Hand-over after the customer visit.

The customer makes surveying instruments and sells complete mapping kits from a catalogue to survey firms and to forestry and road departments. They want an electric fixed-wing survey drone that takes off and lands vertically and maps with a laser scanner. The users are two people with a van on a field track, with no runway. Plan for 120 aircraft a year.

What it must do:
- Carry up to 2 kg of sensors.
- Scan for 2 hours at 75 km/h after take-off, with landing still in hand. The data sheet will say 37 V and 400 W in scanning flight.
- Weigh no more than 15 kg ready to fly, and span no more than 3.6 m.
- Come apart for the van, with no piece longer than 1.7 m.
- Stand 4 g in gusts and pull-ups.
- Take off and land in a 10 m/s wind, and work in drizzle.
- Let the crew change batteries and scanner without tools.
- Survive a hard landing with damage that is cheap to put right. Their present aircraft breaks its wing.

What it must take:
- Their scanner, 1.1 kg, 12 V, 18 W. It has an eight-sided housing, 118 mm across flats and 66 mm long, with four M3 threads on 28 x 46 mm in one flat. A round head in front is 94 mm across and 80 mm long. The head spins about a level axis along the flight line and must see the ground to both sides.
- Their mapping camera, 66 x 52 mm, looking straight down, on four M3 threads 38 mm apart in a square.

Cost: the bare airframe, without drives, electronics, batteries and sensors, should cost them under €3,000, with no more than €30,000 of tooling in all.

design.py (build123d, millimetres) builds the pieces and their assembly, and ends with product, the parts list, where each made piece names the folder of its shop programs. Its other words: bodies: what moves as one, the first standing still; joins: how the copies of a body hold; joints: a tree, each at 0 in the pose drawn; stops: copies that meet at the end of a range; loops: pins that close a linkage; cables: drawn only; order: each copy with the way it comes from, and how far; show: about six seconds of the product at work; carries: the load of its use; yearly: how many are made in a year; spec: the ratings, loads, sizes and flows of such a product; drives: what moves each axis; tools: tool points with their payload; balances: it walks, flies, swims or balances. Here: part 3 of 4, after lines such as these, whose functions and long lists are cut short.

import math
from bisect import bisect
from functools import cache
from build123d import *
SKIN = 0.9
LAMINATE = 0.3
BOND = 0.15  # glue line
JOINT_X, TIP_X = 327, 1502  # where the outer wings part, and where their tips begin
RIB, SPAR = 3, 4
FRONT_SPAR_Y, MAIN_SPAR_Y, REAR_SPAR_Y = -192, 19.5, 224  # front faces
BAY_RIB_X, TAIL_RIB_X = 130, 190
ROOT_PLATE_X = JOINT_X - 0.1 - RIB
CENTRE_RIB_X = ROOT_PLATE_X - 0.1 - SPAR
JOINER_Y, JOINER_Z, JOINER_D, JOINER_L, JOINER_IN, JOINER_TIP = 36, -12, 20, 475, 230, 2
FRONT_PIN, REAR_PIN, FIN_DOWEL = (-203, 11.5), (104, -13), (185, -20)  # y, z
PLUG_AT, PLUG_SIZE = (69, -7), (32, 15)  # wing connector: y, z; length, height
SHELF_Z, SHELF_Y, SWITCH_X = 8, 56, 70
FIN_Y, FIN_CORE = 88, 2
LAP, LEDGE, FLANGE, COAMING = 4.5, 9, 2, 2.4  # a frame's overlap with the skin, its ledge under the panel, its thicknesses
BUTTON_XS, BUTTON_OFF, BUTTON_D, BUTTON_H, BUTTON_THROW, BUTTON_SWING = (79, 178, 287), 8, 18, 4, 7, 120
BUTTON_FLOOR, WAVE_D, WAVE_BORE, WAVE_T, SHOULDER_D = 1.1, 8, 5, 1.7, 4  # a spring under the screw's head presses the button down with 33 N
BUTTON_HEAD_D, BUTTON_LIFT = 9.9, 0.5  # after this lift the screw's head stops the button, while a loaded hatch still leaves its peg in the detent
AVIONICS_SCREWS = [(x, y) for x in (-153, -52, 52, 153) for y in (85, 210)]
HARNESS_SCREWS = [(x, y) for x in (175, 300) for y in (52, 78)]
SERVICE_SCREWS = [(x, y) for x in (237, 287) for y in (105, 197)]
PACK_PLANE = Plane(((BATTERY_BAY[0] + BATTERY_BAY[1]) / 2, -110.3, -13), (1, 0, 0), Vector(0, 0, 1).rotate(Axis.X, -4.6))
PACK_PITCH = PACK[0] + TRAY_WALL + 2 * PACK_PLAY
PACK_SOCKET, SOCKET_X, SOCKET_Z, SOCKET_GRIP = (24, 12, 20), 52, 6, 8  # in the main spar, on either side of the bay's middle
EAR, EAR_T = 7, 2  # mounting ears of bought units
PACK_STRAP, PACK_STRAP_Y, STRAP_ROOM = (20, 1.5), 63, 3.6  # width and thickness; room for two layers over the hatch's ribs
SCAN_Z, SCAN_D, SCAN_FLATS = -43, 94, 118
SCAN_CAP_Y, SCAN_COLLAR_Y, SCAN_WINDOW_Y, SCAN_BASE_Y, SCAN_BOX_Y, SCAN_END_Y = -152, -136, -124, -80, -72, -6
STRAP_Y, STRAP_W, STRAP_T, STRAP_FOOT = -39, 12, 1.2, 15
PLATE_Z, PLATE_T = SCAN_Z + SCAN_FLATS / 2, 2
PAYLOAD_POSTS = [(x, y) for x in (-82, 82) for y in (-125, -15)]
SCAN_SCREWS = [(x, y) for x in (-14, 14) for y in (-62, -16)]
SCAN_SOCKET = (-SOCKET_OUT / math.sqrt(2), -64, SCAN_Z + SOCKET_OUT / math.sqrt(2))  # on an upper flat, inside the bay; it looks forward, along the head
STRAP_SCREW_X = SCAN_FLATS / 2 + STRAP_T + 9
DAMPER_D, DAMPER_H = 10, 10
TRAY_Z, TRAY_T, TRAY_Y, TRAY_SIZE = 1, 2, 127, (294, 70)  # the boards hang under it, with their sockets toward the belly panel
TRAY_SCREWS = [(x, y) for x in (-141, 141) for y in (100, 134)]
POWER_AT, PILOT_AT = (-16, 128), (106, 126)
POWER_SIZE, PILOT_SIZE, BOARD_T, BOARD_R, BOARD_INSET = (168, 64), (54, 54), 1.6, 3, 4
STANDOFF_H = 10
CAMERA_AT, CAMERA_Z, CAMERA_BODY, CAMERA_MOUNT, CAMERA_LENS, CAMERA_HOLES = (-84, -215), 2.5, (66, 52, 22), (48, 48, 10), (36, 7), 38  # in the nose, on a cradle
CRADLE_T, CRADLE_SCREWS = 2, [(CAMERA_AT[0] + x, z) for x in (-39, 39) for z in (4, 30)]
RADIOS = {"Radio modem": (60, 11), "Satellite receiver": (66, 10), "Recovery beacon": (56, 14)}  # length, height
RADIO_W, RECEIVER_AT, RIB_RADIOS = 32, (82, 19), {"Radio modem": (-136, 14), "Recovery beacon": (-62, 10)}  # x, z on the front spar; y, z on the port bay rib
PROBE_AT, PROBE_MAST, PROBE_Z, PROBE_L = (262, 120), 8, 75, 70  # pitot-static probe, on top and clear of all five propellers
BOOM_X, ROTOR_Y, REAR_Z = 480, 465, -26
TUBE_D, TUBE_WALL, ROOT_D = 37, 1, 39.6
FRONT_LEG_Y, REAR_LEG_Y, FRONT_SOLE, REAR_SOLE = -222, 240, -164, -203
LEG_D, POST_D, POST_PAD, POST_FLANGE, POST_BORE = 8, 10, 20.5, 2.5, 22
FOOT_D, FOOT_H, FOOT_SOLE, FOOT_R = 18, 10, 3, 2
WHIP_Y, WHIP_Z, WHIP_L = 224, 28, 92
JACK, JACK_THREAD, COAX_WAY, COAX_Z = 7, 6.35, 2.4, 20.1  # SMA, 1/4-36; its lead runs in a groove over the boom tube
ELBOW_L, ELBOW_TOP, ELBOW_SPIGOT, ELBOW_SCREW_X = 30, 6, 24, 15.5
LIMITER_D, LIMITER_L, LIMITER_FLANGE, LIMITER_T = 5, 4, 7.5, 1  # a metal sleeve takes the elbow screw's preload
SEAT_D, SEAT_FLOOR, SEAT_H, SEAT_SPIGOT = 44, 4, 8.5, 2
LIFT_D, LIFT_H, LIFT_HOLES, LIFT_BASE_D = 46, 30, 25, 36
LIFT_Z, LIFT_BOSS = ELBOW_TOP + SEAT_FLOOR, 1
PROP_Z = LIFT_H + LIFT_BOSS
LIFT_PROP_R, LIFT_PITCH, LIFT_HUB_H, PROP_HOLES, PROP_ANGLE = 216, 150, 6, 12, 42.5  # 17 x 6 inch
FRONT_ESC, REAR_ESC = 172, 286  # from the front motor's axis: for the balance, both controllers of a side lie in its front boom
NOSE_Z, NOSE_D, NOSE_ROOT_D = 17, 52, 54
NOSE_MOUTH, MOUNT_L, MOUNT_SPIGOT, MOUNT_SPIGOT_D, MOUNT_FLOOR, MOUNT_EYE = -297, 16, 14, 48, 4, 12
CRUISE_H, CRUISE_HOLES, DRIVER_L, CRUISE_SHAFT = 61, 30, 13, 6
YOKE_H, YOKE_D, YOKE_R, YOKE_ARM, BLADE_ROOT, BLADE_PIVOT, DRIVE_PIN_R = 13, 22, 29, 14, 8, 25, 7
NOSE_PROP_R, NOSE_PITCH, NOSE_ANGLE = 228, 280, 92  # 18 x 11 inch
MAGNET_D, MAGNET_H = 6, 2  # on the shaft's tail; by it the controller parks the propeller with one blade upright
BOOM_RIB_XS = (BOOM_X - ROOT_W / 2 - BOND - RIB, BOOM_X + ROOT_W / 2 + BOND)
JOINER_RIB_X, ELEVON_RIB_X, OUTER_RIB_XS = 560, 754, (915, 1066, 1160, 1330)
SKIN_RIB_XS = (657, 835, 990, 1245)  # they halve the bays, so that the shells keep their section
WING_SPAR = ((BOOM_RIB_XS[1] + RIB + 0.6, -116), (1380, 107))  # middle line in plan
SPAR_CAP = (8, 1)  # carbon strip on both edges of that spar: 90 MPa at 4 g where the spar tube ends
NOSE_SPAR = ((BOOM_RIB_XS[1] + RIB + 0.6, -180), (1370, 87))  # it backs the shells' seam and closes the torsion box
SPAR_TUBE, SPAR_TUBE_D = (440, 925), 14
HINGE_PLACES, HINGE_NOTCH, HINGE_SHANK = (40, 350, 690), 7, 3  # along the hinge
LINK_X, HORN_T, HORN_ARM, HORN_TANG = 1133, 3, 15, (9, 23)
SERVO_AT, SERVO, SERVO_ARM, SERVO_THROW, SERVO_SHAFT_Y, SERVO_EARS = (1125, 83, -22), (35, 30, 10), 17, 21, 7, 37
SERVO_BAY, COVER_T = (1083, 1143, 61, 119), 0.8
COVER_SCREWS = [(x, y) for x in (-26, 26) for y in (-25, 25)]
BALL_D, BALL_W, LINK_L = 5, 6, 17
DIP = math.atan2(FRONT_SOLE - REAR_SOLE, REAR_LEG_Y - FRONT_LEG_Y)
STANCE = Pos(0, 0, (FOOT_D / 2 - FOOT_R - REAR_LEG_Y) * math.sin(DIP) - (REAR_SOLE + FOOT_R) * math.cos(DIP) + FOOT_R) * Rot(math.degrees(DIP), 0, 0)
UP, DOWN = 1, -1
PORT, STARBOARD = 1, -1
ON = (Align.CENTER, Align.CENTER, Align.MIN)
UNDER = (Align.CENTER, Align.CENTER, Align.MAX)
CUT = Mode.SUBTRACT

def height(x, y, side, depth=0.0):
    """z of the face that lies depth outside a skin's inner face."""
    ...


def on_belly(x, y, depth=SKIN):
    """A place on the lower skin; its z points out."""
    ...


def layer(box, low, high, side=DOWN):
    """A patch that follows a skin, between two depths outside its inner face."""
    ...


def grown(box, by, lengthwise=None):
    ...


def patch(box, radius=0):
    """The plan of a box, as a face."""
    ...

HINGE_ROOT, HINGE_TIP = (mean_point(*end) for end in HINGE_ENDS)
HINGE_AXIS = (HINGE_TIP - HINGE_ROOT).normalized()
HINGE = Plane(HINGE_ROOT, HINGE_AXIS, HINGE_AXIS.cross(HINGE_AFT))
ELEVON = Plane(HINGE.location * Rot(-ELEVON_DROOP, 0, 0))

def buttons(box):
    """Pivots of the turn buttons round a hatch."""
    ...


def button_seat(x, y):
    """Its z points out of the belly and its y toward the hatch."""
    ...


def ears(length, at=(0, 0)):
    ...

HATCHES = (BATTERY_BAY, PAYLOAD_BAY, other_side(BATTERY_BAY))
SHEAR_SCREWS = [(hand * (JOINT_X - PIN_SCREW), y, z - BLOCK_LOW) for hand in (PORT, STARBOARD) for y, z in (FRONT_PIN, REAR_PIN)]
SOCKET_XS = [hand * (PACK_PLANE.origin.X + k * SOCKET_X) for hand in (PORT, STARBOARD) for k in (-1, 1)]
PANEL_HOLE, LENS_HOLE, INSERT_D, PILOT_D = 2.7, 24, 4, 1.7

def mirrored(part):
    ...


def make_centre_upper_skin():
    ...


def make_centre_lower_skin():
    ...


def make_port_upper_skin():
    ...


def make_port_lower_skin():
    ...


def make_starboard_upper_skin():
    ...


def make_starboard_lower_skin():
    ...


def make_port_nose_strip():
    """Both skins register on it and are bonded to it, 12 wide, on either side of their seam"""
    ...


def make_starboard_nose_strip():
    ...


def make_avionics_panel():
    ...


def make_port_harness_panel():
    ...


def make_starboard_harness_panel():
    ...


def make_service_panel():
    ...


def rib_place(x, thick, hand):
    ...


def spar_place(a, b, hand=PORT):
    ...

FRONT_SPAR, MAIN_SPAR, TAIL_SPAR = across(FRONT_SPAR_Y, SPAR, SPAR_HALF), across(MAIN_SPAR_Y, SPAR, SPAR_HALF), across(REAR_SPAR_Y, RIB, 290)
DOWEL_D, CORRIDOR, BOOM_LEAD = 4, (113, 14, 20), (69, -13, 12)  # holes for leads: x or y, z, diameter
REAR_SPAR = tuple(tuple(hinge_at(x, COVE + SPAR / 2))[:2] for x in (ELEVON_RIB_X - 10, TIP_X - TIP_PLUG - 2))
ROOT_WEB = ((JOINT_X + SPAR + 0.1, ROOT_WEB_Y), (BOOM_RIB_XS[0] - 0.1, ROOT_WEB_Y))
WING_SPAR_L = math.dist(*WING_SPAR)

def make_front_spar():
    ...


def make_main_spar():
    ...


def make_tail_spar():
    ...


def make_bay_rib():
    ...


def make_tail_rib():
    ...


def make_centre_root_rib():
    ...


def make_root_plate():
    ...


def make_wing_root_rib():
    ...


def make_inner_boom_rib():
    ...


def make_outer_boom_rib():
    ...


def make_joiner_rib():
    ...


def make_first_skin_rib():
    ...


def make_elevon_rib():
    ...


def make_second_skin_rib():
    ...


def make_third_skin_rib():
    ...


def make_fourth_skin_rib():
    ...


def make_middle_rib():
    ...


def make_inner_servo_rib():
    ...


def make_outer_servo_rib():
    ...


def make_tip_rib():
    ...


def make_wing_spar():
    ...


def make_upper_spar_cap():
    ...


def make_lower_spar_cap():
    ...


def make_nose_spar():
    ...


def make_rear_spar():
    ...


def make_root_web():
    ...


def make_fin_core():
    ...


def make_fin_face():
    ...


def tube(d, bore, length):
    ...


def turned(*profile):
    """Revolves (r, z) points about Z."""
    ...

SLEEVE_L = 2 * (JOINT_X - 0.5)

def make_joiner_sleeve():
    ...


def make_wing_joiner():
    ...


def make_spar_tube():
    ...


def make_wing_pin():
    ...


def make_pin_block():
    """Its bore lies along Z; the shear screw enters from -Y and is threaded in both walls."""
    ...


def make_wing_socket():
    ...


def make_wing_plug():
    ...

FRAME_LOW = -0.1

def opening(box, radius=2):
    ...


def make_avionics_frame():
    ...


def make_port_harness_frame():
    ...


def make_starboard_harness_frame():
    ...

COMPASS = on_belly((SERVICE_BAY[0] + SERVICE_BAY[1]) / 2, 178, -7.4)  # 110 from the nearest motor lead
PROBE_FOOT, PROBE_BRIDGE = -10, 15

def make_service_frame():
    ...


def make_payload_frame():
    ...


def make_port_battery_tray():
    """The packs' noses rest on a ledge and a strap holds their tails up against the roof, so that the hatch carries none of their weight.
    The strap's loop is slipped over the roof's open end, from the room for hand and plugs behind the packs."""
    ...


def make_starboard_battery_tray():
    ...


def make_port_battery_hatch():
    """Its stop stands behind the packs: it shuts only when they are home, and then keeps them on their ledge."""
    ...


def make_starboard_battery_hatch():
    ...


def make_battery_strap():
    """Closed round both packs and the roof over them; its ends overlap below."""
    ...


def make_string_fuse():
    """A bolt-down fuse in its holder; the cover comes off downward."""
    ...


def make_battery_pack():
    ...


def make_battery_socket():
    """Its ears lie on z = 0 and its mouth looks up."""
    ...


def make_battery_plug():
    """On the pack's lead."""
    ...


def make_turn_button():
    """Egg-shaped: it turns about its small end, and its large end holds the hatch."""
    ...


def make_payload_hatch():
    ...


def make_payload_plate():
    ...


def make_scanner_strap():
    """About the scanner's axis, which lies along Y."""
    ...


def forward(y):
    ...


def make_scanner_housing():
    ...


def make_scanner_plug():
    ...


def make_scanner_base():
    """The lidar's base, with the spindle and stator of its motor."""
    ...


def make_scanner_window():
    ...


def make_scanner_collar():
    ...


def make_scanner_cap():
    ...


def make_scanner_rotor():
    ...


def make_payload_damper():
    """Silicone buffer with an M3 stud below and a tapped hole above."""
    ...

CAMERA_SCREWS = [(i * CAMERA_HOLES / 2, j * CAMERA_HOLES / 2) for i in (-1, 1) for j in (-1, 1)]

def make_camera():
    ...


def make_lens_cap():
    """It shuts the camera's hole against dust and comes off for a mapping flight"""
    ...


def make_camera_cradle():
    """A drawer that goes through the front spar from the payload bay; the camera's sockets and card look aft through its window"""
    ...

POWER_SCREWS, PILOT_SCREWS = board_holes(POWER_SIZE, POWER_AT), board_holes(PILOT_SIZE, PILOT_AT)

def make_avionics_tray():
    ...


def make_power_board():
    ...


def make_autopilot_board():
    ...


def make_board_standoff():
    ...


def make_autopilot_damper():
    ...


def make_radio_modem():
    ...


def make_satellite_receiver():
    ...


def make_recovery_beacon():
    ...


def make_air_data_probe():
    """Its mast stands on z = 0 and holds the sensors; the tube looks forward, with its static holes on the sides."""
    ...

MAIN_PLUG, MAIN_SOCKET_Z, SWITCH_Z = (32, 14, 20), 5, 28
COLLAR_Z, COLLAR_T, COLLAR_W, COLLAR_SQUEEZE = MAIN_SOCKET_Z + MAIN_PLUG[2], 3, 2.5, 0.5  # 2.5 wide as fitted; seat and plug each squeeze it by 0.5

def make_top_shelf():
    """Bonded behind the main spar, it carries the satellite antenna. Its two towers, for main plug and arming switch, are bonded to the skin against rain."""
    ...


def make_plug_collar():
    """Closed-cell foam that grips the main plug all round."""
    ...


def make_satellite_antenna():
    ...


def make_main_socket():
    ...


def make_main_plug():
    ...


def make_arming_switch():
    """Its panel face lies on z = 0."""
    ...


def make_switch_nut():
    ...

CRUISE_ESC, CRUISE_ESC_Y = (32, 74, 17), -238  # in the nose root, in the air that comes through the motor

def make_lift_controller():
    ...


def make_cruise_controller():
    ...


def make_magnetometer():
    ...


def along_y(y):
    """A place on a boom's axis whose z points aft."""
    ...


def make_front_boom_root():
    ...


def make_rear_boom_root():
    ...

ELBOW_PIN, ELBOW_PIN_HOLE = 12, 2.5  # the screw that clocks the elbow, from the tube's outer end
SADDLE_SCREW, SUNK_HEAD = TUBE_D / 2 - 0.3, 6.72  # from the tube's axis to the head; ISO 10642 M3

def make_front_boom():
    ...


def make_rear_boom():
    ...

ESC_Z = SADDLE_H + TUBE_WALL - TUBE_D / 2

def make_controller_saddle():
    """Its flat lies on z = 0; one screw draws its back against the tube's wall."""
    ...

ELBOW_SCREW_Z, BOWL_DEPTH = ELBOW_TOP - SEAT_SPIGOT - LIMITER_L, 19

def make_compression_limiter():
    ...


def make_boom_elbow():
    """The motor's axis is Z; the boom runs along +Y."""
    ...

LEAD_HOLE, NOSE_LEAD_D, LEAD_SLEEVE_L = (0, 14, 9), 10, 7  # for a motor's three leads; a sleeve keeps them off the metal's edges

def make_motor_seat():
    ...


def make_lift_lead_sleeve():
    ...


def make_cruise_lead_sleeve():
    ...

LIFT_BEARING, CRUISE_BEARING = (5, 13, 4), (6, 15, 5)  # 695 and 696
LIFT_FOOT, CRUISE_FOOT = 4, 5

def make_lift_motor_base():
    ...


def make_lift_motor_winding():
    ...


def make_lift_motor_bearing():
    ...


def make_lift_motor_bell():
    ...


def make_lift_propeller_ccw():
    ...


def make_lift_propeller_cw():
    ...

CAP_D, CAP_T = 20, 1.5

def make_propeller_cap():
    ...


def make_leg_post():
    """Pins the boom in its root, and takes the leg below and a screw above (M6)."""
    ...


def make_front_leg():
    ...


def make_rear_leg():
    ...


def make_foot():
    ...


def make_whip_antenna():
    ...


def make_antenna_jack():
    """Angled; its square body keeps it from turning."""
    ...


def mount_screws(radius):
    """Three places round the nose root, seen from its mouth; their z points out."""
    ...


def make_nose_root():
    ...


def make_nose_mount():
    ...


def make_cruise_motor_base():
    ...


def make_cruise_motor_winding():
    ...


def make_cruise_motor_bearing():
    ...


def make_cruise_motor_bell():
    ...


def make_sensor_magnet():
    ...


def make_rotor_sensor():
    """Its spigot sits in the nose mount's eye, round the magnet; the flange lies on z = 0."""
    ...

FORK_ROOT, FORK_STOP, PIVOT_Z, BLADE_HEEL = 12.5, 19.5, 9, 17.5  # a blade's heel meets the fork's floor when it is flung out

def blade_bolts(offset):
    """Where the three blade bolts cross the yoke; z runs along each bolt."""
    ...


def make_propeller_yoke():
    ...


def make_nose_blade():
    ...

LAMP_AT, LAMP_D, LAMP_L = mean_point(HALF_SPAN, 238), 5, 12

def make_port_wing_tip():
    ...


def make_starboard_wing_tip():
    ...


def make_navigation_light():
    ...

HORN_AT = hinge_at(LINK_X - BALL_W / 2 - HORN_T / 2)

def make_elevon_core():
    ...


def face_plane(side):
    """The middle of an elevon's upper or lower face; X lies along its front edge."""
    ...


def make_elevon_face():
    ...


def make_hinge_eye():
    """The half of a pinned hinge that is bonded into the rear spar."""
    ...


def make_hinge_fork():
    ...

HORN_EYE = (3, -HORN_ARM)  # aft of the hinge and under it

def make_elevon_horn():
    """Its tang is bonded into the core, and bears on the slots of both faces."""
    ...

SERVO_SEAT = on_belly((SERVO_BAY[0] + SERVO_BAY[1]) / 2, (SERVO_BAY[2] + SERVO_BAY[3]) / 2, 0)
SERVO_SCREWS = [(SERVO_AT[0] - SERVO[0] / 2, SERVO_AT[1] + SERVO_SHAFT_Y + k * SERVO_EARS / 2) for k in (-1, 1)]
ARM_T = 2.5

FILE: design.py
@cache
def make_port_servo_frame():
    roof = SERVO_AT[2] + SERVO[2] / 2 + 0.2
    with BuildPart() as part:
        add(layer(grown(SERVO_BAY, LAP), FRAME_LOW - FLANGE, FRAME_LOW))
        add(layer(grown(SERVO_BAY, LAP - 1), -6.5, -1) - opening(grown(SERVO_BAY, LAP - 1 - COAMING), 1))  # coaming
        add(opening(grown(SERVO_BAY, -2), 3), mode=CUT)
        for x, y in SERVO_SCREWS:
            end = math.copysign(1, y - SERVO_AT[1])
            wall = SERVO_BAY[3 if end > 0 else 2] + end
            with Locations((x, wall, roof + 1.5)):
                Box(20, 3, roof + 1.5 - height(x, wall, DOWN, -1.3), align=UNDER)
            with Locations((x, y, SERVO_AT[2] + EAR_T / 2)):
                Box(8, 6.4, roof + 1 - SERVO_AT[2] - EAR_T / 2, align=ON)
        extrude(Pos(0, 0, roof) * patch((SERVO_SCREWS[0][0] - 10, SERVO_SCREWS[0][0] + 10, SERVO_BAY[2], SERVO_BAY[3])), 1.5)
        with Locations(SERVO_SCREWS):
            Cylinder(PILOT_D / 2, 60, mode=CUT)
        with Locations([SERVO_SEAT * Pos(x, y) for x, y in COVER_SCREWS]):
            Cylinder(3.2, 6.5, align=UNDER)
            Cylinder(PILOT_D / 2, 20, mode=CUT)
    return part.part


def make_starboard_servo_frame():
    return mirrored(make_port_servo_frame())


ARM_IN_COVER = (SERVO_SEAT.inverse() * Pos(LINK_X - BALL_W / 2 - ARM_T / 2, SERVO_AT[1], SERVO_SEAT.position.Z)).position


def make_servo_cover():
    with BuildPart() as cover:
        with BuildSketch():
            RectangleRounded(SERVO_BAY[1] - SERVO_BAY[0] - 1, SERVO_BAY[3] - SERVO_BAY[2] - 1, 3)
            with Locations(COVER_SCREWS):
                Circle(1.25, mode=CUT)
            with Locations((round(ARM_IN_COVER.X), round(ARM_IN_COVER.Y))):
                SlotOverall(22, 5, rotation=90, mode=CUT)
        extrude(amount=COVER_T / 2, both=True)
    return cover.part


def make_servo_case():
    """The output shaft leaves along +X at the origin."""
    with BuildPart() as case:
        with Locations((-SERVO[0] / 2, SERVO_SHAFT_Y)):
            Box(*SERVO)
            chamfer(case.edges().filter_by(Axis.X), 0.8)
            Box(9, SERVO_EARS + 6, EAR_T)
            with GridLocations(0, SERVO_EARS, 1, 2):
                Cylinder(1.2, EAR_T, mode=CUT)
        with Locations(Rot(0, -90, 0)):
            Cylinder(2.55, 6, align=ON, mode=CUT)
    return case.part


ARM_X = LINK_X - BALL_W / 2 - SERVO_AT[0]


def make_servo_arm():
    """Output shaft with its 25-tooth arm, which hangs along -Y; the shaft is Z."""
    with BuildPart() as arm:
        with BuildSketch(Plane.XY.offset(ARM_X - ARM_T)):
            Circle(4)
            with Locations((0, -SERVO_ARM / 2)):
                SlotCenterToCenter(SERVO_ARM, 5.5, rotation=90)
            with Locations((0, -SERVO_ARM)):
                Circle(1, mode=CUT)  # M2
        extrude(amount=ARM_T)
        with Locations((0, 0, -5.8)):
            Cylinder(2.5, ARM_X + 5, align=ON)
    return arm.part


def make_link_ball():
    with BuildPart() as ball:
        Sphere(BALL_D / 2)
        Cylinder(1.6, BALL_W)
        Cylinder(1.02, BALL_W, mode=CUT)
    return ball.part


def make_link_socket():
    """Its ring lies about Z; the pushrod screws in along X."""
    with BuildPart() as socket:
        Cylinder(3.8, 2.4)
        with Locations((4, 0)):
            Box(4, 3.4, 2.4)
        with Locations(Pos(5.5, 0) * Rot(0, 90, 0)):
            Cylinder(2, LINK_L - 5.5, align=ON)
            with Locations((0, 0, 1.5)):
                Cylinder(1, LINK_L, align=ON, mode=CUT)  # M2
        Sphere(BALL_D / 2 + 0.04, mode=CUT)
    return socket.part


SERVO_EYE = Vector(LINK_X, SERVO_AT[1], SERVO_AT[2] - SERVO_ARM)
HORN_BALL = Vector(LINK_X, HORN_AT.Y + HORN_EYE[0], HORN_AT.Z + HORN_EYE[1])
ROD_L = 72


def make_pushrod():
    with BuildPart() as rod:
        Cylinder(1, ROD_L, align=UNDER)
    return rod.part


# ================================================================ standard parts
def screw(d, length, head_d, head_h, key=0.0, dome=False):
    """The origin lies under the head; the shank points to -Z."""
    with BuildPart() as part:
        Cylinder(head_d / 2, head_h, align=ON)
        fillet(part.edges().group_by(Axis.Z)[-1], head_h * (0.8 if dome else 0.1))
        Cylinder(d / 2, length, align=UNDER)
        chamfer(part.edges().group_by(Axis.Z)[0], d * 0.12)
        with BuildSketch(Plane.XY.offset(head_h)):
            if key:
                RegularPolygon(key / 2, 6, major_radius=False)
            else:
                Rectangle(d * 0.9, d * 0.2)
                Rectangle(d * 0.2, d * 0.9)
        extrude(amount=-head_h * 0.55, mode=CUT)
    return part.part


def cap_screw(d, length):  # ISO 4762
    return screw(d, length, {2: 3.8, 3: 5.5, 4: 7}[d], d, {2: 1.5, 3: 2.5, 4: 3}[d])


def button_screw(d, length):  # ISO 7380
    return screw(d, length, {3: 5.7, 6: 10.5}[d], 0.55 * d, 2 * d / 3, dome=True)


def sunk_screw(length):  # ISO 10642 M3
    with BuildPart() as part:
        add(turned((0, 0), (SUNK_HEAD / 2, 0), (1.5, -1.86), (1.5, 0.3 - length), (1.2, -length), (0, -length)))
        with BuildSketch():
            RegularPolygon(1, 6, major_radius=False)
        extrude(amount=-1.2, mode=CUT)
    return part.part


def make_countersunk_screw():
    return sunk_screw(8)


def make_saddle_screw():
    return sunk_screw(6)


def make_wave_washer():
    """Crest-to-crest, pressed from its free height of 2.8 to the height of its gap."""
    return tube(WAVE_D - 0.1, WAVE_BORE, WAVE_T)


def make_button_screw():
    """Tightened on its shoulder, which the button turns on."""
    r, head = SHOULDER_D / 2, BUTTON_FLOOR + WAVE_T
    with BuildPart() as part:
        add(turned((0, -4), (1.2, -4), (1.5, -3.7), (1.5, 0), (r, 0), (r, head), (BUTTON_HEAD_D / 2, head), (BUTTON_HEAD_D / 2, BUTTON_H - 0.3), (BUTTON_HEAD_D / 2 - 0.3, BUTTON_H), (0, BUTTON_H)))
        with BuildSketch(Plane.XY.offset(BUTTON_H)):
            RegularPolygon(1, 6, major_radius=False)
        extrude(amount=-2, mode=CUT)
    return part.part


def make_panel_screw():
    return screw(2.2, 6.5, 4.2, 1.8, dome=True)


def make_motor_screw():
    return cap_screw(3, 10)


def make_elbow_screw():
    return cap_screw(3, 10)


def make_blade_bolt():
    return cap_screw(3, 20)


def make_cruise_motor_screw():
    return cap_screw(4, 8)


def make_link_screw():
    return cap_screw(2, 8)


def make_propeller_screw():
    return button_screw(3, 12)


def make_board_screw():
    return button_screw(3, 6)


def make_strap_screw():
    return button_screw(3, 8)


def make_post_screw():  # ISO 7380-2
    with BuildPart() as part:
        add(button_screw(6, 10))
        add(tube(13.6, 6, 1.2))
    return part.part


def make_shear_screw():
    return screw(4, 20, 8, 3.1, dome=True)


def lock_nut(d, flats, high, total):  # ISO 10511
    with BuildPart() as nut:
        with BuildSketch():
            RegularPolygon(flats / 2, 6, major_radius=False)
        extrude(amount=high)
        Cylinder(flats * 0.47, total, align=ON)
        Cylinder(d / 2, total, align=ON, mode=CUT)
    return nut.part


def make_small_nut():
    return lock_nut(3, 5.5, 2.4, 4)


def make_propeller_nut():
    return lock_nut(6, 10, 5.2, 7)


def make_washer():
    return tube(12, 6.4, 1.6)


def make_insert():
    return turned((1.5, 0), (INSERT_D / 2, 0), (INSERT_D / 2, -4), (1.5, -4))


def dowel(d, length):
    return turned((0, 0), (d / 2 - 0.3, 0), (d / 2, 0.3), (d / 2, length - 0.3), (d / 2 - 0.3, length), (0, length))


def make_drive_pin():
    return dowel(3, 8)


def make_fin_dowel():
    return dowel(DOWEL_D, 16)


# ================================================================ places
HANDS = (PORT, STARBOARD)
SIDE = {PORT: "port", STARBOARD: "starboard"}
OVER = Rot(180, 0, 0)


def inboard(hand, x, y, z):
    """A place at a wing joint: its z points inboard and its y up."""
    return Plane((hand * x, y, z), (0, -hand, 0), (-hand, 0, 0)).location


def outboard(hand, x, y, z):
    return Plane((hand * x, y, z), (0, hand, 0), (hand, 0, 0)).location


def handed(point, hand):
    return Vector(hand * point[0], point[1], point[2]) if isinstance(point, tuple) else Vector(hand * point.X, point.Y, point.Z)


def pack_place(hand, k):
    """k is 1 for the outer pack of a bay and -1 for the inner."""
    return Plane(handed(PACK_PLANE.origin, hand), (1, 0, 0), PACK_PLANE.z_dir).location * Pos(hand * k * PACK_PITCH / 2, 0)


def hinge_place(hand, plane=HINGE):
    """Its x points outboard along the hinge, and its y aft."""
    return Plane(handed(HINGE_ROOT, hand), handed(HINGE_AXIS, hand), handed(plane.z_dir, hand) * hand).location


def cover_place(hand):
    return on_belly(hand * (SERVO_BAY[0] + SERVO_BAY[1]) / 2, (SERVO_BAY[2] + SERVO_BAY[3]) / 2, 0) * Pos(0, 0, COVER_T / 2)


def link_place(hand, start, end):
    return Plane(handed(start, hand), handed(end - start, hand), (hand, 0, 0)).location


ARMS = [(hand, end) for end in (-1, 1) for hand in HANDS]  # front pair, then rear pair
ARM_NAMES = [f"{'front' if end < 0 else 'rear'} {SIDE[hand]} rotor" for hand, end in ARMS]
ELBOWS = [Pos(hand * BOOM_X, end * ROTOR_Y, REAR_Z * (end > 0)) * Rot(0, 0, 180 * (end > 0)) for hand, end in ARMS]
MOTORS = [elbow * Pos(0, 0, LIFT_Z) for elbow in ELBOWS]
BELLS = [motor * Rot(0, 0, -hand * end * PROP_ANGLE) for motor, (hand, end) in zip(MOTORS, ARMS)]
POSTS = [Pos(hand * BOOM_X, FRONT_LEG_Y, 0) if end < 0 else Pos(hand * BOOM_X, REAR_LEG_Y, REAR_Z) for hand, end in ARMS]
SOLES = [Pos(hand * BOOM_X, FRONT_LEG_Y, FRONT_SOLE) if end < 0 else Pos(hand * BOOM_X, REAR_LEG_Y, REAR_SOLE) for hand, end in ARMS]
NOSE = Pos(0, NOSE_MOUTH, NOSE_Z) * Rot(90, 0, 0)
CRUISE = NOSE * Pos(0, 0, MOUNT_L)
YOKE = CRUISE * Rot(0, 0, NOSE_ANGLE) * Pos(0, 0, CRUISE_H + DRIVER_L)
SCANNER = Pos(0, SCAN_END_Y, SCAN_Z) * Rot(90, 0, 0)
PACKS = [pack_place(hand, k) for hand in HANDS for k in (-1, 1)]
BUTTONS = [button_seat(x, y) for box in HATCHES for x, y in buttons(box)]
PANEL_SCREWS = [on_belly(x, y, SKIN + 0.04) for x, y in AVIONICS_SCREWS + HARNESS_SCREWS + [(-x, y) for x, y in HARNESS_SCREWS] + SERVICE_SCREWS]
LINKS = [link_place(hand, *ends) for hand in HANDS for ends in ((SERVO_EYE, HORN_BALL), (HORN_BALL, SERVO_EYE))]
FINS = [Plane.YZ.offset(hand * (ROOT_PLATE_X + RIB / 2)).location for hand in HANDS]
ELEVONS = [hinge_place(hand, ELEVON) for hand in HANDS]
DECK = TRAY_Z + TRAY_T
SOCKETS = [Pos(x, MAIN_SPAR_Y, SOCKET_Z) * Rot(90, 0, 0) for x in SOCKET_XS]

SADDLES = [elbow * Pos(0, along, ESC_Z) * OVER for along in (FRONT_ESC, REAR_ESC) for elbow in ELBOWS[:2]]
ELBOW_BOSSES = [elbow * Pos(k * ELBOW_SCREW_X, 0, ELBOW_SCREW_Z) for elbow in ELBOWS for k in (-1, 1)]
WHIPS = [Pos(hand * BOOM_X, WHIP_Y, REAR_Z + WHIP_Z) for hand in HANDS]
PINS = [inboard(hand, JOINT_X, *at) for hand in HANDS for at in (FRONT_PIN, REAR_PIN)]
POWER, PILOT = Pos(*POWER_AT, TRAY_Z - STANDOFF_H) * Rot(0, 180, 0), Pos(*PILOT_AT, TRAY_Z - STANDOFF_H) * OVER
CAMERA = Pos(*CAMERA_AT, CAMERA_Z)
SPAR_BACK = along_y(FRONT_SPAR_Y + SPAR)
RADIO_PLACES = {"Satellite receiver": Pos(RECEIVER_AT[0], 0, RECEIVER_AT[1]) * SPAR_BACK} | {name: inboard(PORT, BAY_RIB_X - RIB / 2, *at) for name, at in RIB_RADIOS.items()}
EAR_SCREWS = ([p * Pos(*ear, EAR_T) for p in SOCKETS for ear in ears(PACK_SOCKET[0])] + [p * Pos(*ear, EAR_T) for name, p in RADIO_PLACES.items() for ear in ears(RADIOS[name][0])]
              + [Pos(x, CRADLE_T, z) * SPAR_BACK for x, z in CRADLE_SCREWS])


def cross_holes(d):
    return PolarLocations(d / 2, 4, 45, rotate=False).locations


def copies(piece, places):
    return [place * piece for place in places]


def rib_pair(piece, x, thick=RIB):
    return copies(piece, [rib_place(x, thick, hand) for hand in HANDS])


def spar_pair(piece, line):
    return copies(piece, [spar_place(*line, hand) for hand in HANDS])


if __name__ == "__main__":
    assembly = Compound(children=[
        Pos() * make_centre_lower_skin(),  # Centre lower skin-1
        Pos() * make_centre_upper_skin(),  # Centre upper skin-1
        spar_place(*FRONT_SPAR) * make_front_spar(),  # Front spar-1
        spar_place(*MAIN_SPAR) * make_main_spar(),  # Main spar-1
        spar_place(*TAIL_SPAR) * make_tail_spar(),  # Tail spar-1
        *rib_pair(make_bay_rib(), BAY_RIB_X - RIB / 2),  # Bay rib
        *rib_pair(make_tail_rib(), TAIL_RIB_X),  # Tail rib
        *rib_pair(make_centre_root_rib(), CENTRE_RIB_X, SPAR),  # Centre root rib
        *rib_pair(make_root_plate(), ROOT_PLATE_X),  # Root plate
        outboard(PORT, -SLEEVE_L / 2, JOINER_Y, JOINER_Z) * make_joiner_sleeve(),  # Joiner sleeve-1
        *copies(make_pin_block(), PINS),  # Pin block
        *copies(make_shear_screw(), [Pos(p) * OVER for p in SHEAR_SCREWS]),  # Shear screw
        *copies(make_wing_socket(), [inboard(hand, JOINT_X - 0.1, *PLUG_AT) for hand in HANDS]),  # Wing socket
        *copies(make_fin_core(), FINS),  # Fin core
        *copies(make_fin_face(), [p * Pos(0, 0, k * ((FIN_CORE + LAMINATE) / 2 + BOND)) for p in FINS for k in (-1, 1)]),  # Fin face
        # belly
        Pos() * make_port_battery_tray(),  # Port battery tray-1
        Pos() * make_starboard_battery_tray(),  # Starboard battery tray-1
        Pos() * make_port_battery_hatch(),  # Port battery hatch-1
        Pos() * make_starboard_battery_hatch(),  # Starboard battery hatch-1
        *copies(make_battery_pack(), PACKS),  # Battery pack
        *copies(make_battery_strap(), [pack_place(hand, 0) * Pos(0, PACK_STRAP_Y) for hand in HANDS]),  # Battery strap
        *copies(make_string_fuse(), [Pos(hand * PACK_PLANE.origin.X, MAIN_SPAR_Y - 0.1, SOCKET_Z) for hand in HANDS]),  # String fuse
        *copies(make_battery_socket(), SOCKETS),  # Battery socket
        *copies(make_battery_plug(), [p * Pos(0, 0, EAR_T) for p in SOCKETS]),  # Battery plug
        Pos() * make_payload_frame(),  # Payload frame-1
        Pos() * make_avionics_frame(),  # Avionics frame-1
        Pos() * make_port_harness_frame(),  # Port harness frame-1
        Pos() * make_starboard_harness_frame(),  # Starboard harness frame-1
        Pos() * make_service_frame(),  # Service frame-1
        Pos() * make_avionics_panel(),  # Avionics panel-1
        Pos() * make_port_harness_panel(),  # Port harness panel-1
        Pos() * make_starboard_harness_panel(),  # Starboard harness panel-1
        Pos() * make_service_panel(),  # Service panel-1
        *copies(make_wave_washer(), [p * Pos(0, 0, BUTTON_FLOOR) for p in BUTTONS]),  # Wave washer
        *copies(make_turn_button(), BUTTONS),  # Turn button
        *copies(make_button_screw(), BUTTONS),  # Button screw
        *copies(make_insert(), BUTTONS + [Pos(x, y, DECK) * OVER for x, y in TRAY_SCREWS] + [Pos(x, y, PLATE_Z - DAMPER_H) for x, y in PAYLOAD_POSTS]),  # Insert
        *copies(make_panel_screw(), PANEL_SCREWS),  # Panel screw
        # payload
        Pos() * make_payload_hatch(),  # Payload hatch-1
        *copies(make_payload_damper(), [Pos(x, y, PLATE_Z - DAMPER_H) for x, y in PAYLOAD_POSTS]),  # Payload damper
        Pos(0, 0, PLATE_Z) * make_payload_plate(),  # Payload plate-1
        Pos(0, STRAP_Y, SCAN_Z) * make_scanner_strap(),  # Scanner strap-1
        SCANNER * make_scanner_housing(),  # Scanner housing-1
        SCANNER * make_scanner_base(),  # Scanner base-1
        SCANNER * make_scanner_window(),  # Scanner window-1
        SCANNER * make_scanner_collar(),  # Scanner collar-1
        SCANNER * make_scanner_cap(),  # Scanner cap-1
        SCANNER * make_scanner_rotor(),  # Scanner rotor-1
        Pos(SCAN_SOCKET) * Rot(90, 0, 0) * make_scanner_plug(),  # Scanner plug-1
        *copies(make_strap_screw(), [Pos(x, y, PLATE_Z + PLATE_T) for x, y in SCAN_SCREWS + [(-STRAP_SCREW_X, STRAP_Y), (STRAP_SCREW_X, STRAP_Y)]]),  # Scanner screw
        *copies(make_small_nut(), [Pos(k * STRAP_SCREW_X, STRAP_Y, PLATE_Z - STRAP_T) * OVER for k in (-1, 1)] + [YOKE * p * OVER for p in blade_bolts(-YOKE_ARM / 2)]),  # Lock nut
        # avionics
        Pos(0, 0, TRAY_Z) * make_avionics_tray(),  # Avionics tray-1
        CAMERA * make_camera(),  # Camera-1
        CAMERA * make_camera_cradle(),  # Camera cradle-1
        on_belly(*CAMERA_AT) * make_lens_cap(),  # Lens cap-1
        POWER * make_power_board(),  # Power board-1
        PILOT * make_autopilot_board(),  # Autopilot board-1
        *copies(make_board_standoff(), [Pos(x, y, TRAY_Z - STANDOFF_H) for x, y in POWER_SCREWS]),  # Board standoff
        *copies(make_autopilot_damper(), [Pos(x, y, TRAY_Z - STANDOFF_H) for x, y in PILOT_SCREWS]),  # Autopilot damper
        RADIO_PLACES["Radio modem"] * make_radio_modem(),  # Radio modem-1
        RADIO_PLACES["Satellite receiver"] * make_satellite_receiver(),  # Satellite receiver-1
        RADIO_PLACES["Recovery beacon"] * make_recovery_beacon(),  # Recovery beacon-1
        Pos(*PROBE_AT, PROBE_FOOT + 2) * make_air_data_probe(),  # Air data probe-1
        *copies(make_board_screw(), [Pos(x, y, TRAY_Z) * OVER for x, y in TRAY_SCREWS] + [Pos(x, y, DECK) for x, y in POWER_SCREWS + PILOT_SCREWS]
                + [Pos(x, y, TRAY_Z - STANDOFF_H - BOARD_T) * OVER for x, y in POWER_SCREWS + PILOT_SCREWS] + [CAMERA * Pos(x, y, -CRADLE_T) * OVER for x, y in CAMERA_SCREWS]
                + [Pos(x, y, PLATE_Z + PLATE_T) for x, y in PAYLOAD_POSTS]),  # Board screw
        Pos() * make_top_shelf(),  # Top shelf-1
        Pos(0, SHELF_Y, SHELF_Z) * make_satellite_antenna(),  # Satellite antenna-1
        Pos(SWITCH_X, SHELF_Y, MAIN_SOCKET_Z) * make_main_socket(),  # Main socket-1
        Pos(SWITCH_X, SHELF_Y, COLLAR_Z) * make_plug_collar(),  # Plug collar-1
        Pos(SWITCH_X, SHELF_Y, COLLAR_Z) * make_main_plug(),  # Main plug-1
        Pos(-SWITCH_X, SHELF_Y, SWITCH_Z) * make_arming_switch(),  # Arming switch-1
        Pos(-SWITCH_X, SHELF_Y, SWITCH_Z) * make_switch_nut(),  # Switch nut-1
        Pos(0, CRUISE_ESC_Y, NOSE_Z - CRUISE_ESC[2] / 2) * make_cruise_controller(),  # Cruise controller-1
        COMPASS * Pos(0, 0, 0.1) * make_magnetometer(),  # Magnetometer-1
        # nose drive
        Pos() * make_port_nose_strip(),  # Port nose strip-1
        Pos() * make_starboard_nose_strip(),  # Starboard nose strip-1
        NOSE * make_nose_root(),  # Nose root-1
        NOSE * make_nose_mount(),  # Nose mount-1
        *copies(make_countersunk_screw(), [NOSE * p for p in mount_screws(NOSE_ROOT_D / 2 - 0.25)]),  # Countersunk screw
        CRUISE * Pos(*LEAD_HOLE[:2], -LEAD_SLEEVE_L) * make_cruise_lead_sleeve(),  # Cruise lead sleeve-1
        CRUISE * Pos(0, 0, -MOUNT_FLOOR) * make_rotor_sensor(),  # Rotor sensor-1
        CRUISE * Pos(0, 0, -MAGNET_H) * make_sensor_magnet(),  # Sensor magnet-1
        CRUISE * make_cruise_motor_base(),  # Cruise motor base-1
        CRUISE * make_cruise_motor_winding(),  # Cruise motor winding-1
        *copies(make_cruise_motor_bearing(), [CRUISE * Pos(0, 0, z) for z in (0, CRUISE_H - 4 - CRUISE_BEARING[2])]),  # Cruise motor bearing
        CRUISE * Rot(0, 0, NOSE_ANGLE) * make_cruise_motor_bell(),  # Cruise motor bell-1
        *copies(make_cruise_motor_screw(), [CRUISE * p * Pos(0, 0, -MOUNT_FLOOR) * OVER for p in cross_holes(CRUISE_HOLES)]),  # Cruise motor screw
        YOKE * Pos(DRIVE_PIN_R, 0, -4) * make_drive_pin(),  # Drive pin-1
        YOKE * make_propeller_yoke(),  # Propeller yoke-1
        *copies(make_nose_blade(), [YOKE * Rot(0, 0, 120 * k) * Pos(0, 0, PIVOT_Z) for k in range(3)]),  # Nose blade
        *copies(make_blade_bolt(), [YOKE * p for p in blade_bolts(YOKE_ARM / 2)]),  # Blade bolt
        YOKE * Pos(0, 0, YOKE_H) * make_washer(),  # Washer-1
        YOKE * Pos(0, 0, YOKE_H + 1.6) * make_propeller_nut(),  # Propeller nut-1
        # outer wings
        Pos() * make_port_lower_skin(),  # Port lower skin-1
        Pos() * make_port_upper_skin(),  # Port upper skin-1
        Pos() * make_starboard_lower_skin(),  # Starboard lower skin-1
        Pos() * make_starboard_upper_skin(),  # Starboard upper skin-1
        Pos() * make_port_wing_tip(),  # Port wing tip-1
        Pos() * make_starboard_wing_tip(),  # Starboard wing tip-1
        *copies(make_navigation_light(), [outboard(hand, *LAMP_AT) for hand in HANDS]),  # Navigation light
        *rib_pair(make_wing_root_rib(), JOINT_X, SPAR),  # Wing root rib
        *rib_pair(make_inner_boom_rib(), BOOM_RIB_XS[0]),  # Inner boom rib
        *rib_pair(make_outer_boom_rib(), BOOM_RIB_XS[1]),  # Outer boom rib
        *rib_pair(make_joiner_rib(), JOINER_RIB_X),  # Joiner rib
        *rib_pair(make_elevon_rib(), ELEVON_RIB_X),  # Elevon rib
        *rib_pair(make_middle_rib(), OUTER_RIB_XS[0]),  # Middle rib
        *rib_pair(make_inner_servo_rib(), OUTER_RIB_XS[1]),  # Inner servo rib
        *rib_pair(make_outer_servo_rib(), OUTER_RIB_XS[2]),  # Outer servo rib
        *rib_pair(make_tip_rib(), OUTER_RIB_XS[3]),  # Tip rib
        *rib_pair(make_first_skin_rib(), SKIN_RIB_XS[0]),  # First skin rib
        *rib_pair(make_second_skin_rib(), SKIN_RIB_XS[1]),  # Second skin rib
        *rib_pair(make_third_skin_rib(), SKIN_RIB_XS[2]),  # Third skin rib
        *rib_pair(make_fourth_skin_rib(), SKIN_RIB_XS[3]),  # Fourth skin rib
        *spar_pair(make_wing_spar(), WING_SPAR),  # Wing spar
        *spar_pair(make_upper_spar_cap(), WING_SPAR),  # Upper spar cap
        *spar_pair(make_lower_spar_cap(), WING_SPAR),  # Lower spar cap
        *spar_pair(make_nose_spar(), NOSE_SPAR),  # Nose spar
        *spar_pair(make_rear_spar(), REAR_SPAR),  # Rear spar
        *spar_pair(make_root_web(), ROOT_WEB),  # Root web
        *copies(make_wing_joiner(), [outboard(hand, JOINT_X - JOINER_IN, JOINER_Y, JOINER_Z) for hand in HANDS]),  # Wing joiner
        *copies(make_wing_pin(), PINS),  # Wing pin
        *copies(make_fin_dowel(), [outboard(hand, CENTRE_RIB_X - 3, *FIN_DOWEL) for hand in HANDS]),  # Fin dowel
        *copies(make_wing_plug(), [inboard(hand, JOINT_X, *PLUG_AT) for hand in HANDS]),  # Wing plug
        *copies(make_spar_tube(), [outboard(hand, SPAR_TUBE[0], JOINER_Y, JOINER_Z) for hand in HANDS]),  # Spar tube
        # elevons
        *copies(make_elevon_core(), ELEVONS),  # Elevon core
        *copies(make_elevon_face(), [p * face_plane(side).location for p in ELEVONS for side in (UP, DOWN)]),  # Elevon face
        *copies(make_hinge_eye(), [hinge_place(hand) * Pos(u, 0) for hand in HANDS for u in HINGE_PLACES]),  # Hinge eye
        *copies(make_hinge_fork(), [p * Pos(u, 0) for p in ELEVONS for u in HINGE_PLACES]),  # Hinge fork
        *copies(make_elevon_horn(), [outboard(PORT, *handed(HORN_AT, hand)) for hand in HANDS]),  # Elevon horn
        Pos() * make_port_servo_frame(),  # Port servo frame-1
        Pos() * make_starboard_servo_frame(),  # Starboard servo frame-1
        *copies(make_servo_case(), [Pos(handed(SERVO_AT, hand)) * Rot(0, 90 - 90 * hand, 0) for hand in HANDS]),  # Servo case
        *copies(make_servo_arm(), [outboard(hand, *SERVO_AT) for hand in HANDS]),  # Servo arm
        *copies(make_servo_cover(), [cover_place(hand) * Rot(0, 90 - 90 * hand, 0) for hand in HANDS]),  # Servo cover
        *copies(make_panel_screw(), [Pos(hand * x, y, SERVO_AT[2] - EAR_T / 2) * OVER for hand in HANDS for x, y in SERVO_SCREWS]
                + [cover_place(hand) * Pos(x, y, COVER_T / 2) for hand in HANDS for x, y in COVER_SCREWS]
                + [p * Pos(0, ELBOW_L + ELBOW_PIN, TUBE_D / 2) for p in ELBOWS] + EAR_SCREWS),  # Panel screw
        *copies(make_link_ball(), LINKS),  # Link ball
        *copies(make_link_socket(), LINKS),  # Link socket
        *copies(make_link_screw(), [p * Pos(0, 0, BALL_W / 2) for p in LINKS]),  # Link screw
        *copies(make_pushrod(), [p * Pos(((HORN_BALL - SERVO_EYE).length + ROD_L) / 2, 0) * Rot(0, 90, 0) for p in LINKS[::2]]),  # Pushrod
        # booms, legs and lift drives
        *copies(make_front_boom_root(), [Pos(hand * BOOM_X, 0, 0) for hand in HANDS]),  # Front boom root
        *copies(make_rear_boom_root(), [Pos(hand * BOOM_X, 0, REAR_Z) for hand in HANDS]),  # Rear boom root
        *copies(make_front_boom(), [p * along_y(ELBOW_L) for p in ELBOWS[:2]]),  # Front boom
        *copies(make_rear_boom(), [p * along_y(ELBOW_L) for p in ELBOWS[2:]]),  # Rear boom
        *copies(make_boom_elbow(), ELBOWS),  # Boom elbow
        *copies(make_controller_saddle(), SADDLES),  # Controller saddle
        *copies(make_lift_controller(), [p * OVER * Pos(0, 0, 0.1) for p in SADDLES]),  # Lift controller
        *copies(make_saddle_screw(), [p * Pos(0, 0, SADDLE_SCREW + ESC_Z) for p in SADDLES]),  # Saddle screw
        *copies(make_motor_seat(), [p * Pos(0, 0, ELBOW_TOP) for p in ELBOWS]),  # Motor seat
        *copies(make_lift_lead_sleeve(), [p * Pos(*LEAD_HOLE[:2], -LEAD_SLEEVE_L) for p in MOTORS]),  # Lift lead sleeve
        *copies(make_compression_limiter(), ELBOW_BOSSES),  # Compression limiter
        *copies(make_elbow_screw(), [p * Pos(0, 0, -LIMITER_T) * OVER for p in ELBOW_BOSSES]),  # Elbow screw
        *copies(make_motor_screw(), [p * q * Pos(0, 0, ELBOW_TOP - SEAT_SPIGOT) * OVER for p in ELBOWS for q in cross_holes(LIFT_HOLES)]),  # Lift motor screw
        *copies(make_lift_motor_base(), MOTORS),  # Lift motor base
        *copies(make_lift_motor_winding(), MOTORS),  # Lift motor winding
        *copies(make_lift_motor_bearing(), [p * Pos(0, 0, z) for p in MOTORS for z in (0, LIFT_H - 4 - LIFT_BEARING[2])]),  # Lift motor bearing
        *copies(make_lift_motor_bell(), BELLS),  # Lift motor bell
        *copies(make_lift_propeller_ccw(), [BELLS[k] * Pos(0, 0, PROP_Z) for k in (0, 3)]),  # Anticlockwise propeller
        *copies(make_lift_propeller_cw(), [BELLS[k] * Pos(0, 0, PROP_Z) for k in (1, 2)]),  # Clockwise propeller
        *copies(make_propeller_cap(), [p * Pos(0, 0, PROP_Z + LIFT_HUB_H) for p in BELLS]),  # Propeller cap
        *copies(make_propeller_screw(), [p * Pos(k * PROP_HOLES / 2, 0, PROP_Z + LIFT_HUB_H + CAP_T) for p in BELLS for k in (-1, 1)]),  # Propeller screw
        *copies(make_leg_post(), POSTS),  # Leg post
        *copies(make_post_screw(), [p * Pos(0, 0, POST_PAD) for p in POSTS]),  # Post screw
        *copies(make_antenna_jack(), [p * Pos(0, 0, -2) for p in WHIPS]),  # Antenna jack
        *copies(make_whip_antenna(), WHIPS),  # Whip antenna
        *copies(make_front_leg(), [p * Pos(0, 0, FOOT_SOLE) for p in SOLES[:2]]),  # Front leg
        *copies(make_rear_leg(), [p * Pos(0, 0, FOOT_SOLE) for p in SOLES[2:]]),  # Rear leg
        *copies(make_foot(), SOLES),  # Foot
    ])
    assembly.move(STANCE)


# ================================================================ product
def spot(point):
    """A point of the aircraft, as it stands on the floor."""
    place = point if isinstance(point, Location) else Pos(point)
    return [round(v, 3) for v in (STANCE * place).position]


def way(direction):
    """A direction of the aircraft, or the z of a place, as it stands on the floor."""
    d = Plane(direction).z_dir if isinstance(direction, Location) else Vector(direction)
    return [round(v, 6) for v in d.normalized().rotate(Axis.X, math.degrees(DIP))]


def named(piece, *numbers):
    return [f"{piece}-{n}" for n in numbers]


def nth(piece, k, each):
    """The copies of a piece that belong to the k-th of several like groups."""
    return named(piece, *range(k * each + 1, (k + 1) * each + 1))


def put(names, direction=None, travel=40):
    step = {"put": [names] if isinstance(names, str) else names}
    return step | {"from": way(direction), "travel": travel} if direction is not None else step


def group(name, steps_, direction, travel):
    return [{"group": name, "steps": steps_}, put("@" + name, direction, travel)]


def moved(names, *moves):
    """Put in by several straight moves, which are listed from its place outward: (direction, length)."""
    return put(names) | {"path": [[round(length * v, 3) for v in way(direction)] for direction, length in moves]}


def glued(piece, *others):
    return [[piece, other, "glue"] for other in others]


def made(material, finish, *names):
    return {name: {"folder": name.lower().replace(" ", "_"), "material": material, "finish": finish} for name in names}


def bought(name, material, finish, grams, threads=None):
    return {"bought": name, "material": material, "finish": finish, "grams": grams} | ({"threads": threads} if threads else {})


def thread(d, start, end, male=False):
    return {"male": male, "d": d, "pitch": {2: 0.4, 3: 0.5, 4: 0.7, 6: 1, JACK_THREAD: 0.706, 7: 0.75}[d], "from": list(start), "to": list(end)}


def tapped(d, points, z0, z1):
    return [thread(d, (x, y, z0), (x, y, z1)) for x, y in points]


def cross_points(d):
    return [(p.position.X, p.position.Y) for p in cross_holes(d)]


GREY, DARK = "#a9adc0 paint", "#2f2f31 paint"
ABOVE, BELOW, AHEAD, ASTERN = (0, 0, 1), (0, 0, -1), (0, -1, 0), (0, 1, 0)
LIFT_MOTOR = "brushless outrunner motor 4118, 330 KV, 37 V 1500 W, 4 mm pilot"
CRUISE_MOTOR = "brushless outrunner motor 4650, 210 KV, 37 V 2200 W, M6 propeller shaft"
LIDAR = "laser scanner spun by its own brushless motor, with inertial unit and recorder, 200 m, 12 V 18 W, with its latching plug"
SERVO_NAME = "digital wing servo 10 mm, metal gears, 7.4 V, 1 N m"
HINGE_NAME, LINK_NAME = "pinned hinge point 3 mm", "ball link M2"
WING_CONNECTOR, MAIN_CONNECTOR = "blind-mate connector, 2 x 100 A, 9 signal pins and coax", "anti-spark connector 250 A with loop key"
PACK_CONNECTOR, ROTOR_SENSOR = "keyed battery connector, 2 x 150 A, panel mount", "magnetic angle sensor, 12 bit, 5 V, with its magnet"
SWITCH_NAME = "sealed push switch 7 mm, latching, IP67, 24 V 1 A"
OUTER_RIBS = ("Joiner rib", "First skin rib", "Elevon rib", "Second skin rib", "Middle rib", "Third skin rib", "Inner servo rib", "Outer servo rib", "Fourth skin rib", "Tip rib")

PIECES = {
    **made("PC", GREY, "Centre upper skin", "Centre lower skin", "Port upper skin", "Port lower skin", "Starboard upper skin", "Starboard lower skin",
           "Avionics panel", "Port harness panel", "Starboard harness panel", "Service panel"),
    **made("plywood", "plywood", "Front spar", "Main spar", "Tail spar", "Bay rib", "Tail rib", "Centre root rib", "Root plate", "Wing root rib",
           "Inner boom rib", "Outer boom rib", *OUTER_RIBS, "Wing spar", "Nose spar", "Rear spar", "Root web"),
    **made("phenolic laminate", "#48484a paint", "Fin face"),
    **made("foam", "#48484a foam", "Fin core"),
    **made("phenolic laminate", GREY, "Elevon face"),
    **made("foam", "#a9adc0 foam", "Elevon core"),
    **made("phenolic laminate", "#2f2f31 plastic", "Front boom", "Rear boom", "Joiner sleeve"),
    **made("PA12", GREY, "Port battery hatch", "Starboard battery hatch", "Payload hatch", "Port wing tip", "Starboard wing tip", "Front boom root", "Rear boom root", "Nose root"),
    **made("PA12", "dark grey plastic", "Port battery tray", "Starboard battery tray", "Payload frame", "Avionics frame", "Port harness frame", "Starboard harness frame",
           "Service frame", "Port servo frame", "Starboard servo frame", "Top shelf", "Port nose strip", "Starboard nose strip", "Camera cradle"),
    **made("PA12", DARK, "Boom elbow"),
    **made("PA6-GF30", "black plastic", "Turn button"),
    **made("aluminium 6061-T6", "aluminium", "Pin block", "Leg post", "Controller saddle", "Propeller yoke"),
    **made("aluminium 7075-T6", "aluminium", "Wing pin", "Front leg", "Rear leg"),
    **made("aluminium 6061-T6", "#2f2f31 anodised", "Motor seat"),
    **made("aluminium 6061-T6", "black anodised", "Nose mount", "Elevon horn", "Propeller cap", "Payload plate"),
    **made("aluminium 5052-H32", "black anodised", "Scanner strap"),
    **made("phenolic laminate", "#3a3a34 plastic", "Avionics tray"),
    **made("PC", "clear", "Servo cover"),
    **made("foam", "black foam", "Plug collar"),
    **made("rubber EPDM", "#55565a rubber", "Foot"),
    **made("FR4", "green", "Power board", "Autopilot board"),
    "Wing joiner": bought(f"carbon tube 20 x 14 x {JOINER_L}, ground to 19.75, its tip chamfered", "carbon fibre", "black", 111),
    "Spar tube": bought(f"carbon tube 14 x 12, cut to {SPAR_TUBE[1] - SPAR_TUBE[0]}", "carbon fibre", "black", 31),
    **{f"{edge} spar cap": bought(f"pultruded carbon strip {SPAR_CAP[0]} x {SPAR_CAP[1]}, cut to {WING_SPAR_L - 1:.0f}", "carbon fibre", "black", 11) for edge in ("Upper", "Lower")},
    "Lift motor base": bought(LIFT_MOTOR, "aluminium", "black anodised", 20, tapped(3, cross_points(LIFT_HOLES), 0, LIFT_FOOT)),

    "Lift motor winding": bought(LIFT_MOTOR, "copper on silicon steel", "copper", 115),
    "Lift motor bearing": bought(LIFT_MOTOR, "steel", "steel", 2.4),
    "Lift motor bell": bought(LIFT_MOTOR, "aluminium and steel", "black anodised", 62, tapped(3, [(-PROP_HOLES / 2, 0), (PROP_HOLES / 2, 0)], PROP_Z, PROP_Z - 5)),
    "Cruise motor base": bought(CRUISE_MOTOR, "aluminium", "black anodised", 40, tapped(4, cross_points(CRUISE_HOLES), 0, CRUISE_FOOT)),
    "Cruise motor winding": bought(CRUISE_MOTOR, "copper on silicon steel", "copper", 325),
    "Cruise motor bearing": bought(CRUISE_MOTOR, "steel", "steel", 3.7),
    "Cruise motor bell": bought(CRUISE_MOTOR, "aluminium and steel", "black anodised", 152,
                                [thread(6, (0, 0, CRUISE_H + DRIVER_L + YOKE_H), (0, 0, CRUISE_H + DRIVER_L + YOKE_H + 10), True)]),
    "Lift lead sleeve": bought(f"nylon sleeve 9 x 8 x {LEAD_SLEEVE_L}", "PA6", "black plastic", 0.1),
    "Cruise lead sleeve": bought(f"nylon sleeve 10 x 9 x {LEAD_SLEEVE_L}", "PA6", "black plastic", 0.1),
    "Rotor sensor": bought(ROTOR_SENSOR, "PA6", "black plastic", 3),
    "Sensor magnet": bought(ROTOR_SENSOR, "neodymium", "nickel", 0.4),
    "Anticlockwise propeller": bought("carbon propeller 17 x 6, CCW", "carbon fibre", "black", 27),
    "Clockwise propeller": bought("carbon propeller 17 x 6, CW", "carbon fibre", "black", 27),
    "Nose blade": bought("carbon propeller blade 18 x 11, 8 mm root", "carbon fibre", "#58595a plastic", 19),
    "Lift controller": bought("brushless speed controller 44 V 60 A", "aluminium", "black anodised", 44),
    "Cruise controller": bought("brushless speed controller 44 V 80 A, with current limit, brake and propeller parking", "aluminium", "black anodised", 85),
    "Servo case": bought(SERVO_NAME, "aluminium", "#f09030 anodised", 26),
    "Servo arm": bought(SERVO_NAME, "aluminium", "aluminium", 3, tapped(2, [(0, -SERVO_ARM)], ARM_X, ARM_X - ARM_T)),
    "Hinge eye": bought(HINGE_NAME, "PA6", "light grey plastic", 0.2),
    "Hinge fork": bought(HINGE_NAME, "PA6", "light grey plastic", 0.2),
    "Link ball": bought(LINK_NAME, "stainless steel", "steel", 0.4),
    "Link socket": bought(LINK_NAME, "PA6", "black plastic", 0.3, [thread(2, (LINK_L, 0, 0), (7, 0, 0))]),
    "Battery pack": bought("hard-case battery pack, lithium 5S 18.5 V 12.5 Ah, with protection, thermistor, pull tab and lead", "lithium cells in ABS", "dark blue plastic", 960),
    "Battery strap": bought("hook-and-loop battery strap 20 x 450", "fabric", "black fabric", 6),
    "String fuse": bought("bolt-down fuse 125 A 58 V in a covered holder", "PA6", "black plastic", 30),
    "Battery socket": bought(PACK_CONNECTOR, "PA6", "yellow plastic", 11),
    "Battery plug": bought(PACK_CONNECTOR, "PA6", "yellow plastic", 11),
    "Wing socket": bought(WING_CONNECTOR, "PA6", "black plastic", 17),
    "Wing plug": bought(WING_CONNECTOR, "PA6", "black plastic", 17),
    "Main socket": bought(MAIN_CONNECTOR, "PA6", "yellow plastic", 16),
    "Main plug": bought(MAIN_CONNECTOR, "PA6", "dark grey plastic", 18),
    "Arming switch": bought(SWITCH_NAME, "brass", "black plastic", 4, [thread(7, (0, 0, -2), (0, 0, 3), True)]),
    "Switch nut": bought(SWITCH_NAME, "brass", "nickel", 0.6, tapped(7, [(0, 0)], 0, 1.8)),
    "Scanner housing": bought(LIDAR, "aluminium", "#e8102c paint", 470, [thread(3, (x, SCAN_FLATS / 2, forward(y)), (x, SCAN_FLATS / 2 - 8, forward(y))) for x, y in SCAN_SCREWS]),
    "Scanner base": bought(LIDAR, "aluminium", "aluminium", 150),
    "Scanner window": bought(LIDAR, "PC", "#05586a plastic", 28),
    "Scanner collar": bought(LIDAR, "aluminium", "black anodised", 25),
    "Scanner cap": bought(LIDAR, "aluminium", "#e8ecfa paint", 95),
    "Scanner rotor": bought(LIDAR, "aluminium", "black anodised", 360),
    "Scanner plug": bought(LIDAR, "brass", "nickel", 8),
    "Camera": bought("24 MP APS-C mapping camera with 20 mm lens, 12 V 4 W", "magnesium", "black", 240, tapped(3, CAMERA_SCREWS, 0, 6)),
    "Lens cap": bought("silicone blanking plug for a 24 mm hole", "silicone", "#a9adc0 rubber", 0.8),
    "Radio modem": bought("radio modem 868 MHz with two diversity antenna ports, 5 V 4 W", "aluminium", "aluminium", 32),
    "Satellite receiver": bought("dual-frequency GNSS receiver, 5 V 1 W", "aluminium", "aluminium", 28),
    "Recovery beacon": bought("cellular tracker with built-in antennas and protected backup cell, 5 V 1 W", "ABS", "black plastic", 34),
    "Air data probe": bought("pitot-static probe with airspeed and altitude sensors in its mast, I2C, 5 V", "aluminium", "aluminium", 14),
    "Satellite antenna": bought("dual-frequency GNSS antenna 50 mm", "ceramic", "black plastic", 35),
    "Whip antenna": bought("whip antenna 868 MHz, SMA", "glass fibre", "#b8bcce plastic", 9, tapped(JACK_THREAD, [(0, 0)], 0, 6.5)),
    "Antenna jack": bought("SMA bulkhead jack, angled", "brass", "gold", 3, [thread(JACK_THREAD, (0, 0, 0), (0, 0, 8), True)]),
    "Magnetometer": bought("three-axis magnetometer module, 5 V", "ABS", "black plastic", 3),
    "Navigation light": bought("LED navigation light 5 mm, 12 V 0.5 W", "PC", "clear", 1),
    "Payload damper": bought("silicone vibration mount 10 x 10, M3 stud and tapped hole", "steel and silicone", "dark grey rubber", 2.5,
                             [thread(3, (0, 0, 0), (0, 0, -5), True), thread(3, (0, 0, DAMPER_H), (0, 0, DAMPER_H - 5))]),
    "Autopilot damper": bought("silicone vibration mount 7.5 x 10, two M3 tapped holes", "steel and silicone", "blue rubber", 1.2, tapped(3, [(0, 0)], 0, STANDOFF_H)),
    "Board standoff": bought("brass board spacer M3, 10 long, tapped through", "brass", "brass", 1.6, tapped(3, [(0, 0)], 0, STANDOFF_H)),
    "Post screw": bought("flanged button head screw M6 x 10, ISO 7380-2, with nylon locking patch", "steel", "steel", 4, [thread(6, (0, 0, 0), (0, 0, -10), True)]),
    "Compression limiter": bought(f"flanged compression limiter M3, {LIMITER_D} x {LIMITER_L}", "stainless steel", "steel", 0.6),
    "Wave washer": bought("crest-to-crest wave spring 8 x 5, free height 2.8, 30 N/mm", "stainless steel", "steel", 0.12),
    "Button screw": bought("low-head shoulder screw M3, shoulder 4 x 2.8, head 9.9 x 1.2, turned to order", "stainless steel", "black", 1.2, [thread(3, (0, 0, 0), (0, 0, -4), True)]),
    "Shear screw": bought("nylon pan head screw M4 x 20", "PA6", "light grey plastic", 0.4, [thread(4, (0, 0, 0), (0, 0, -20), True)]),
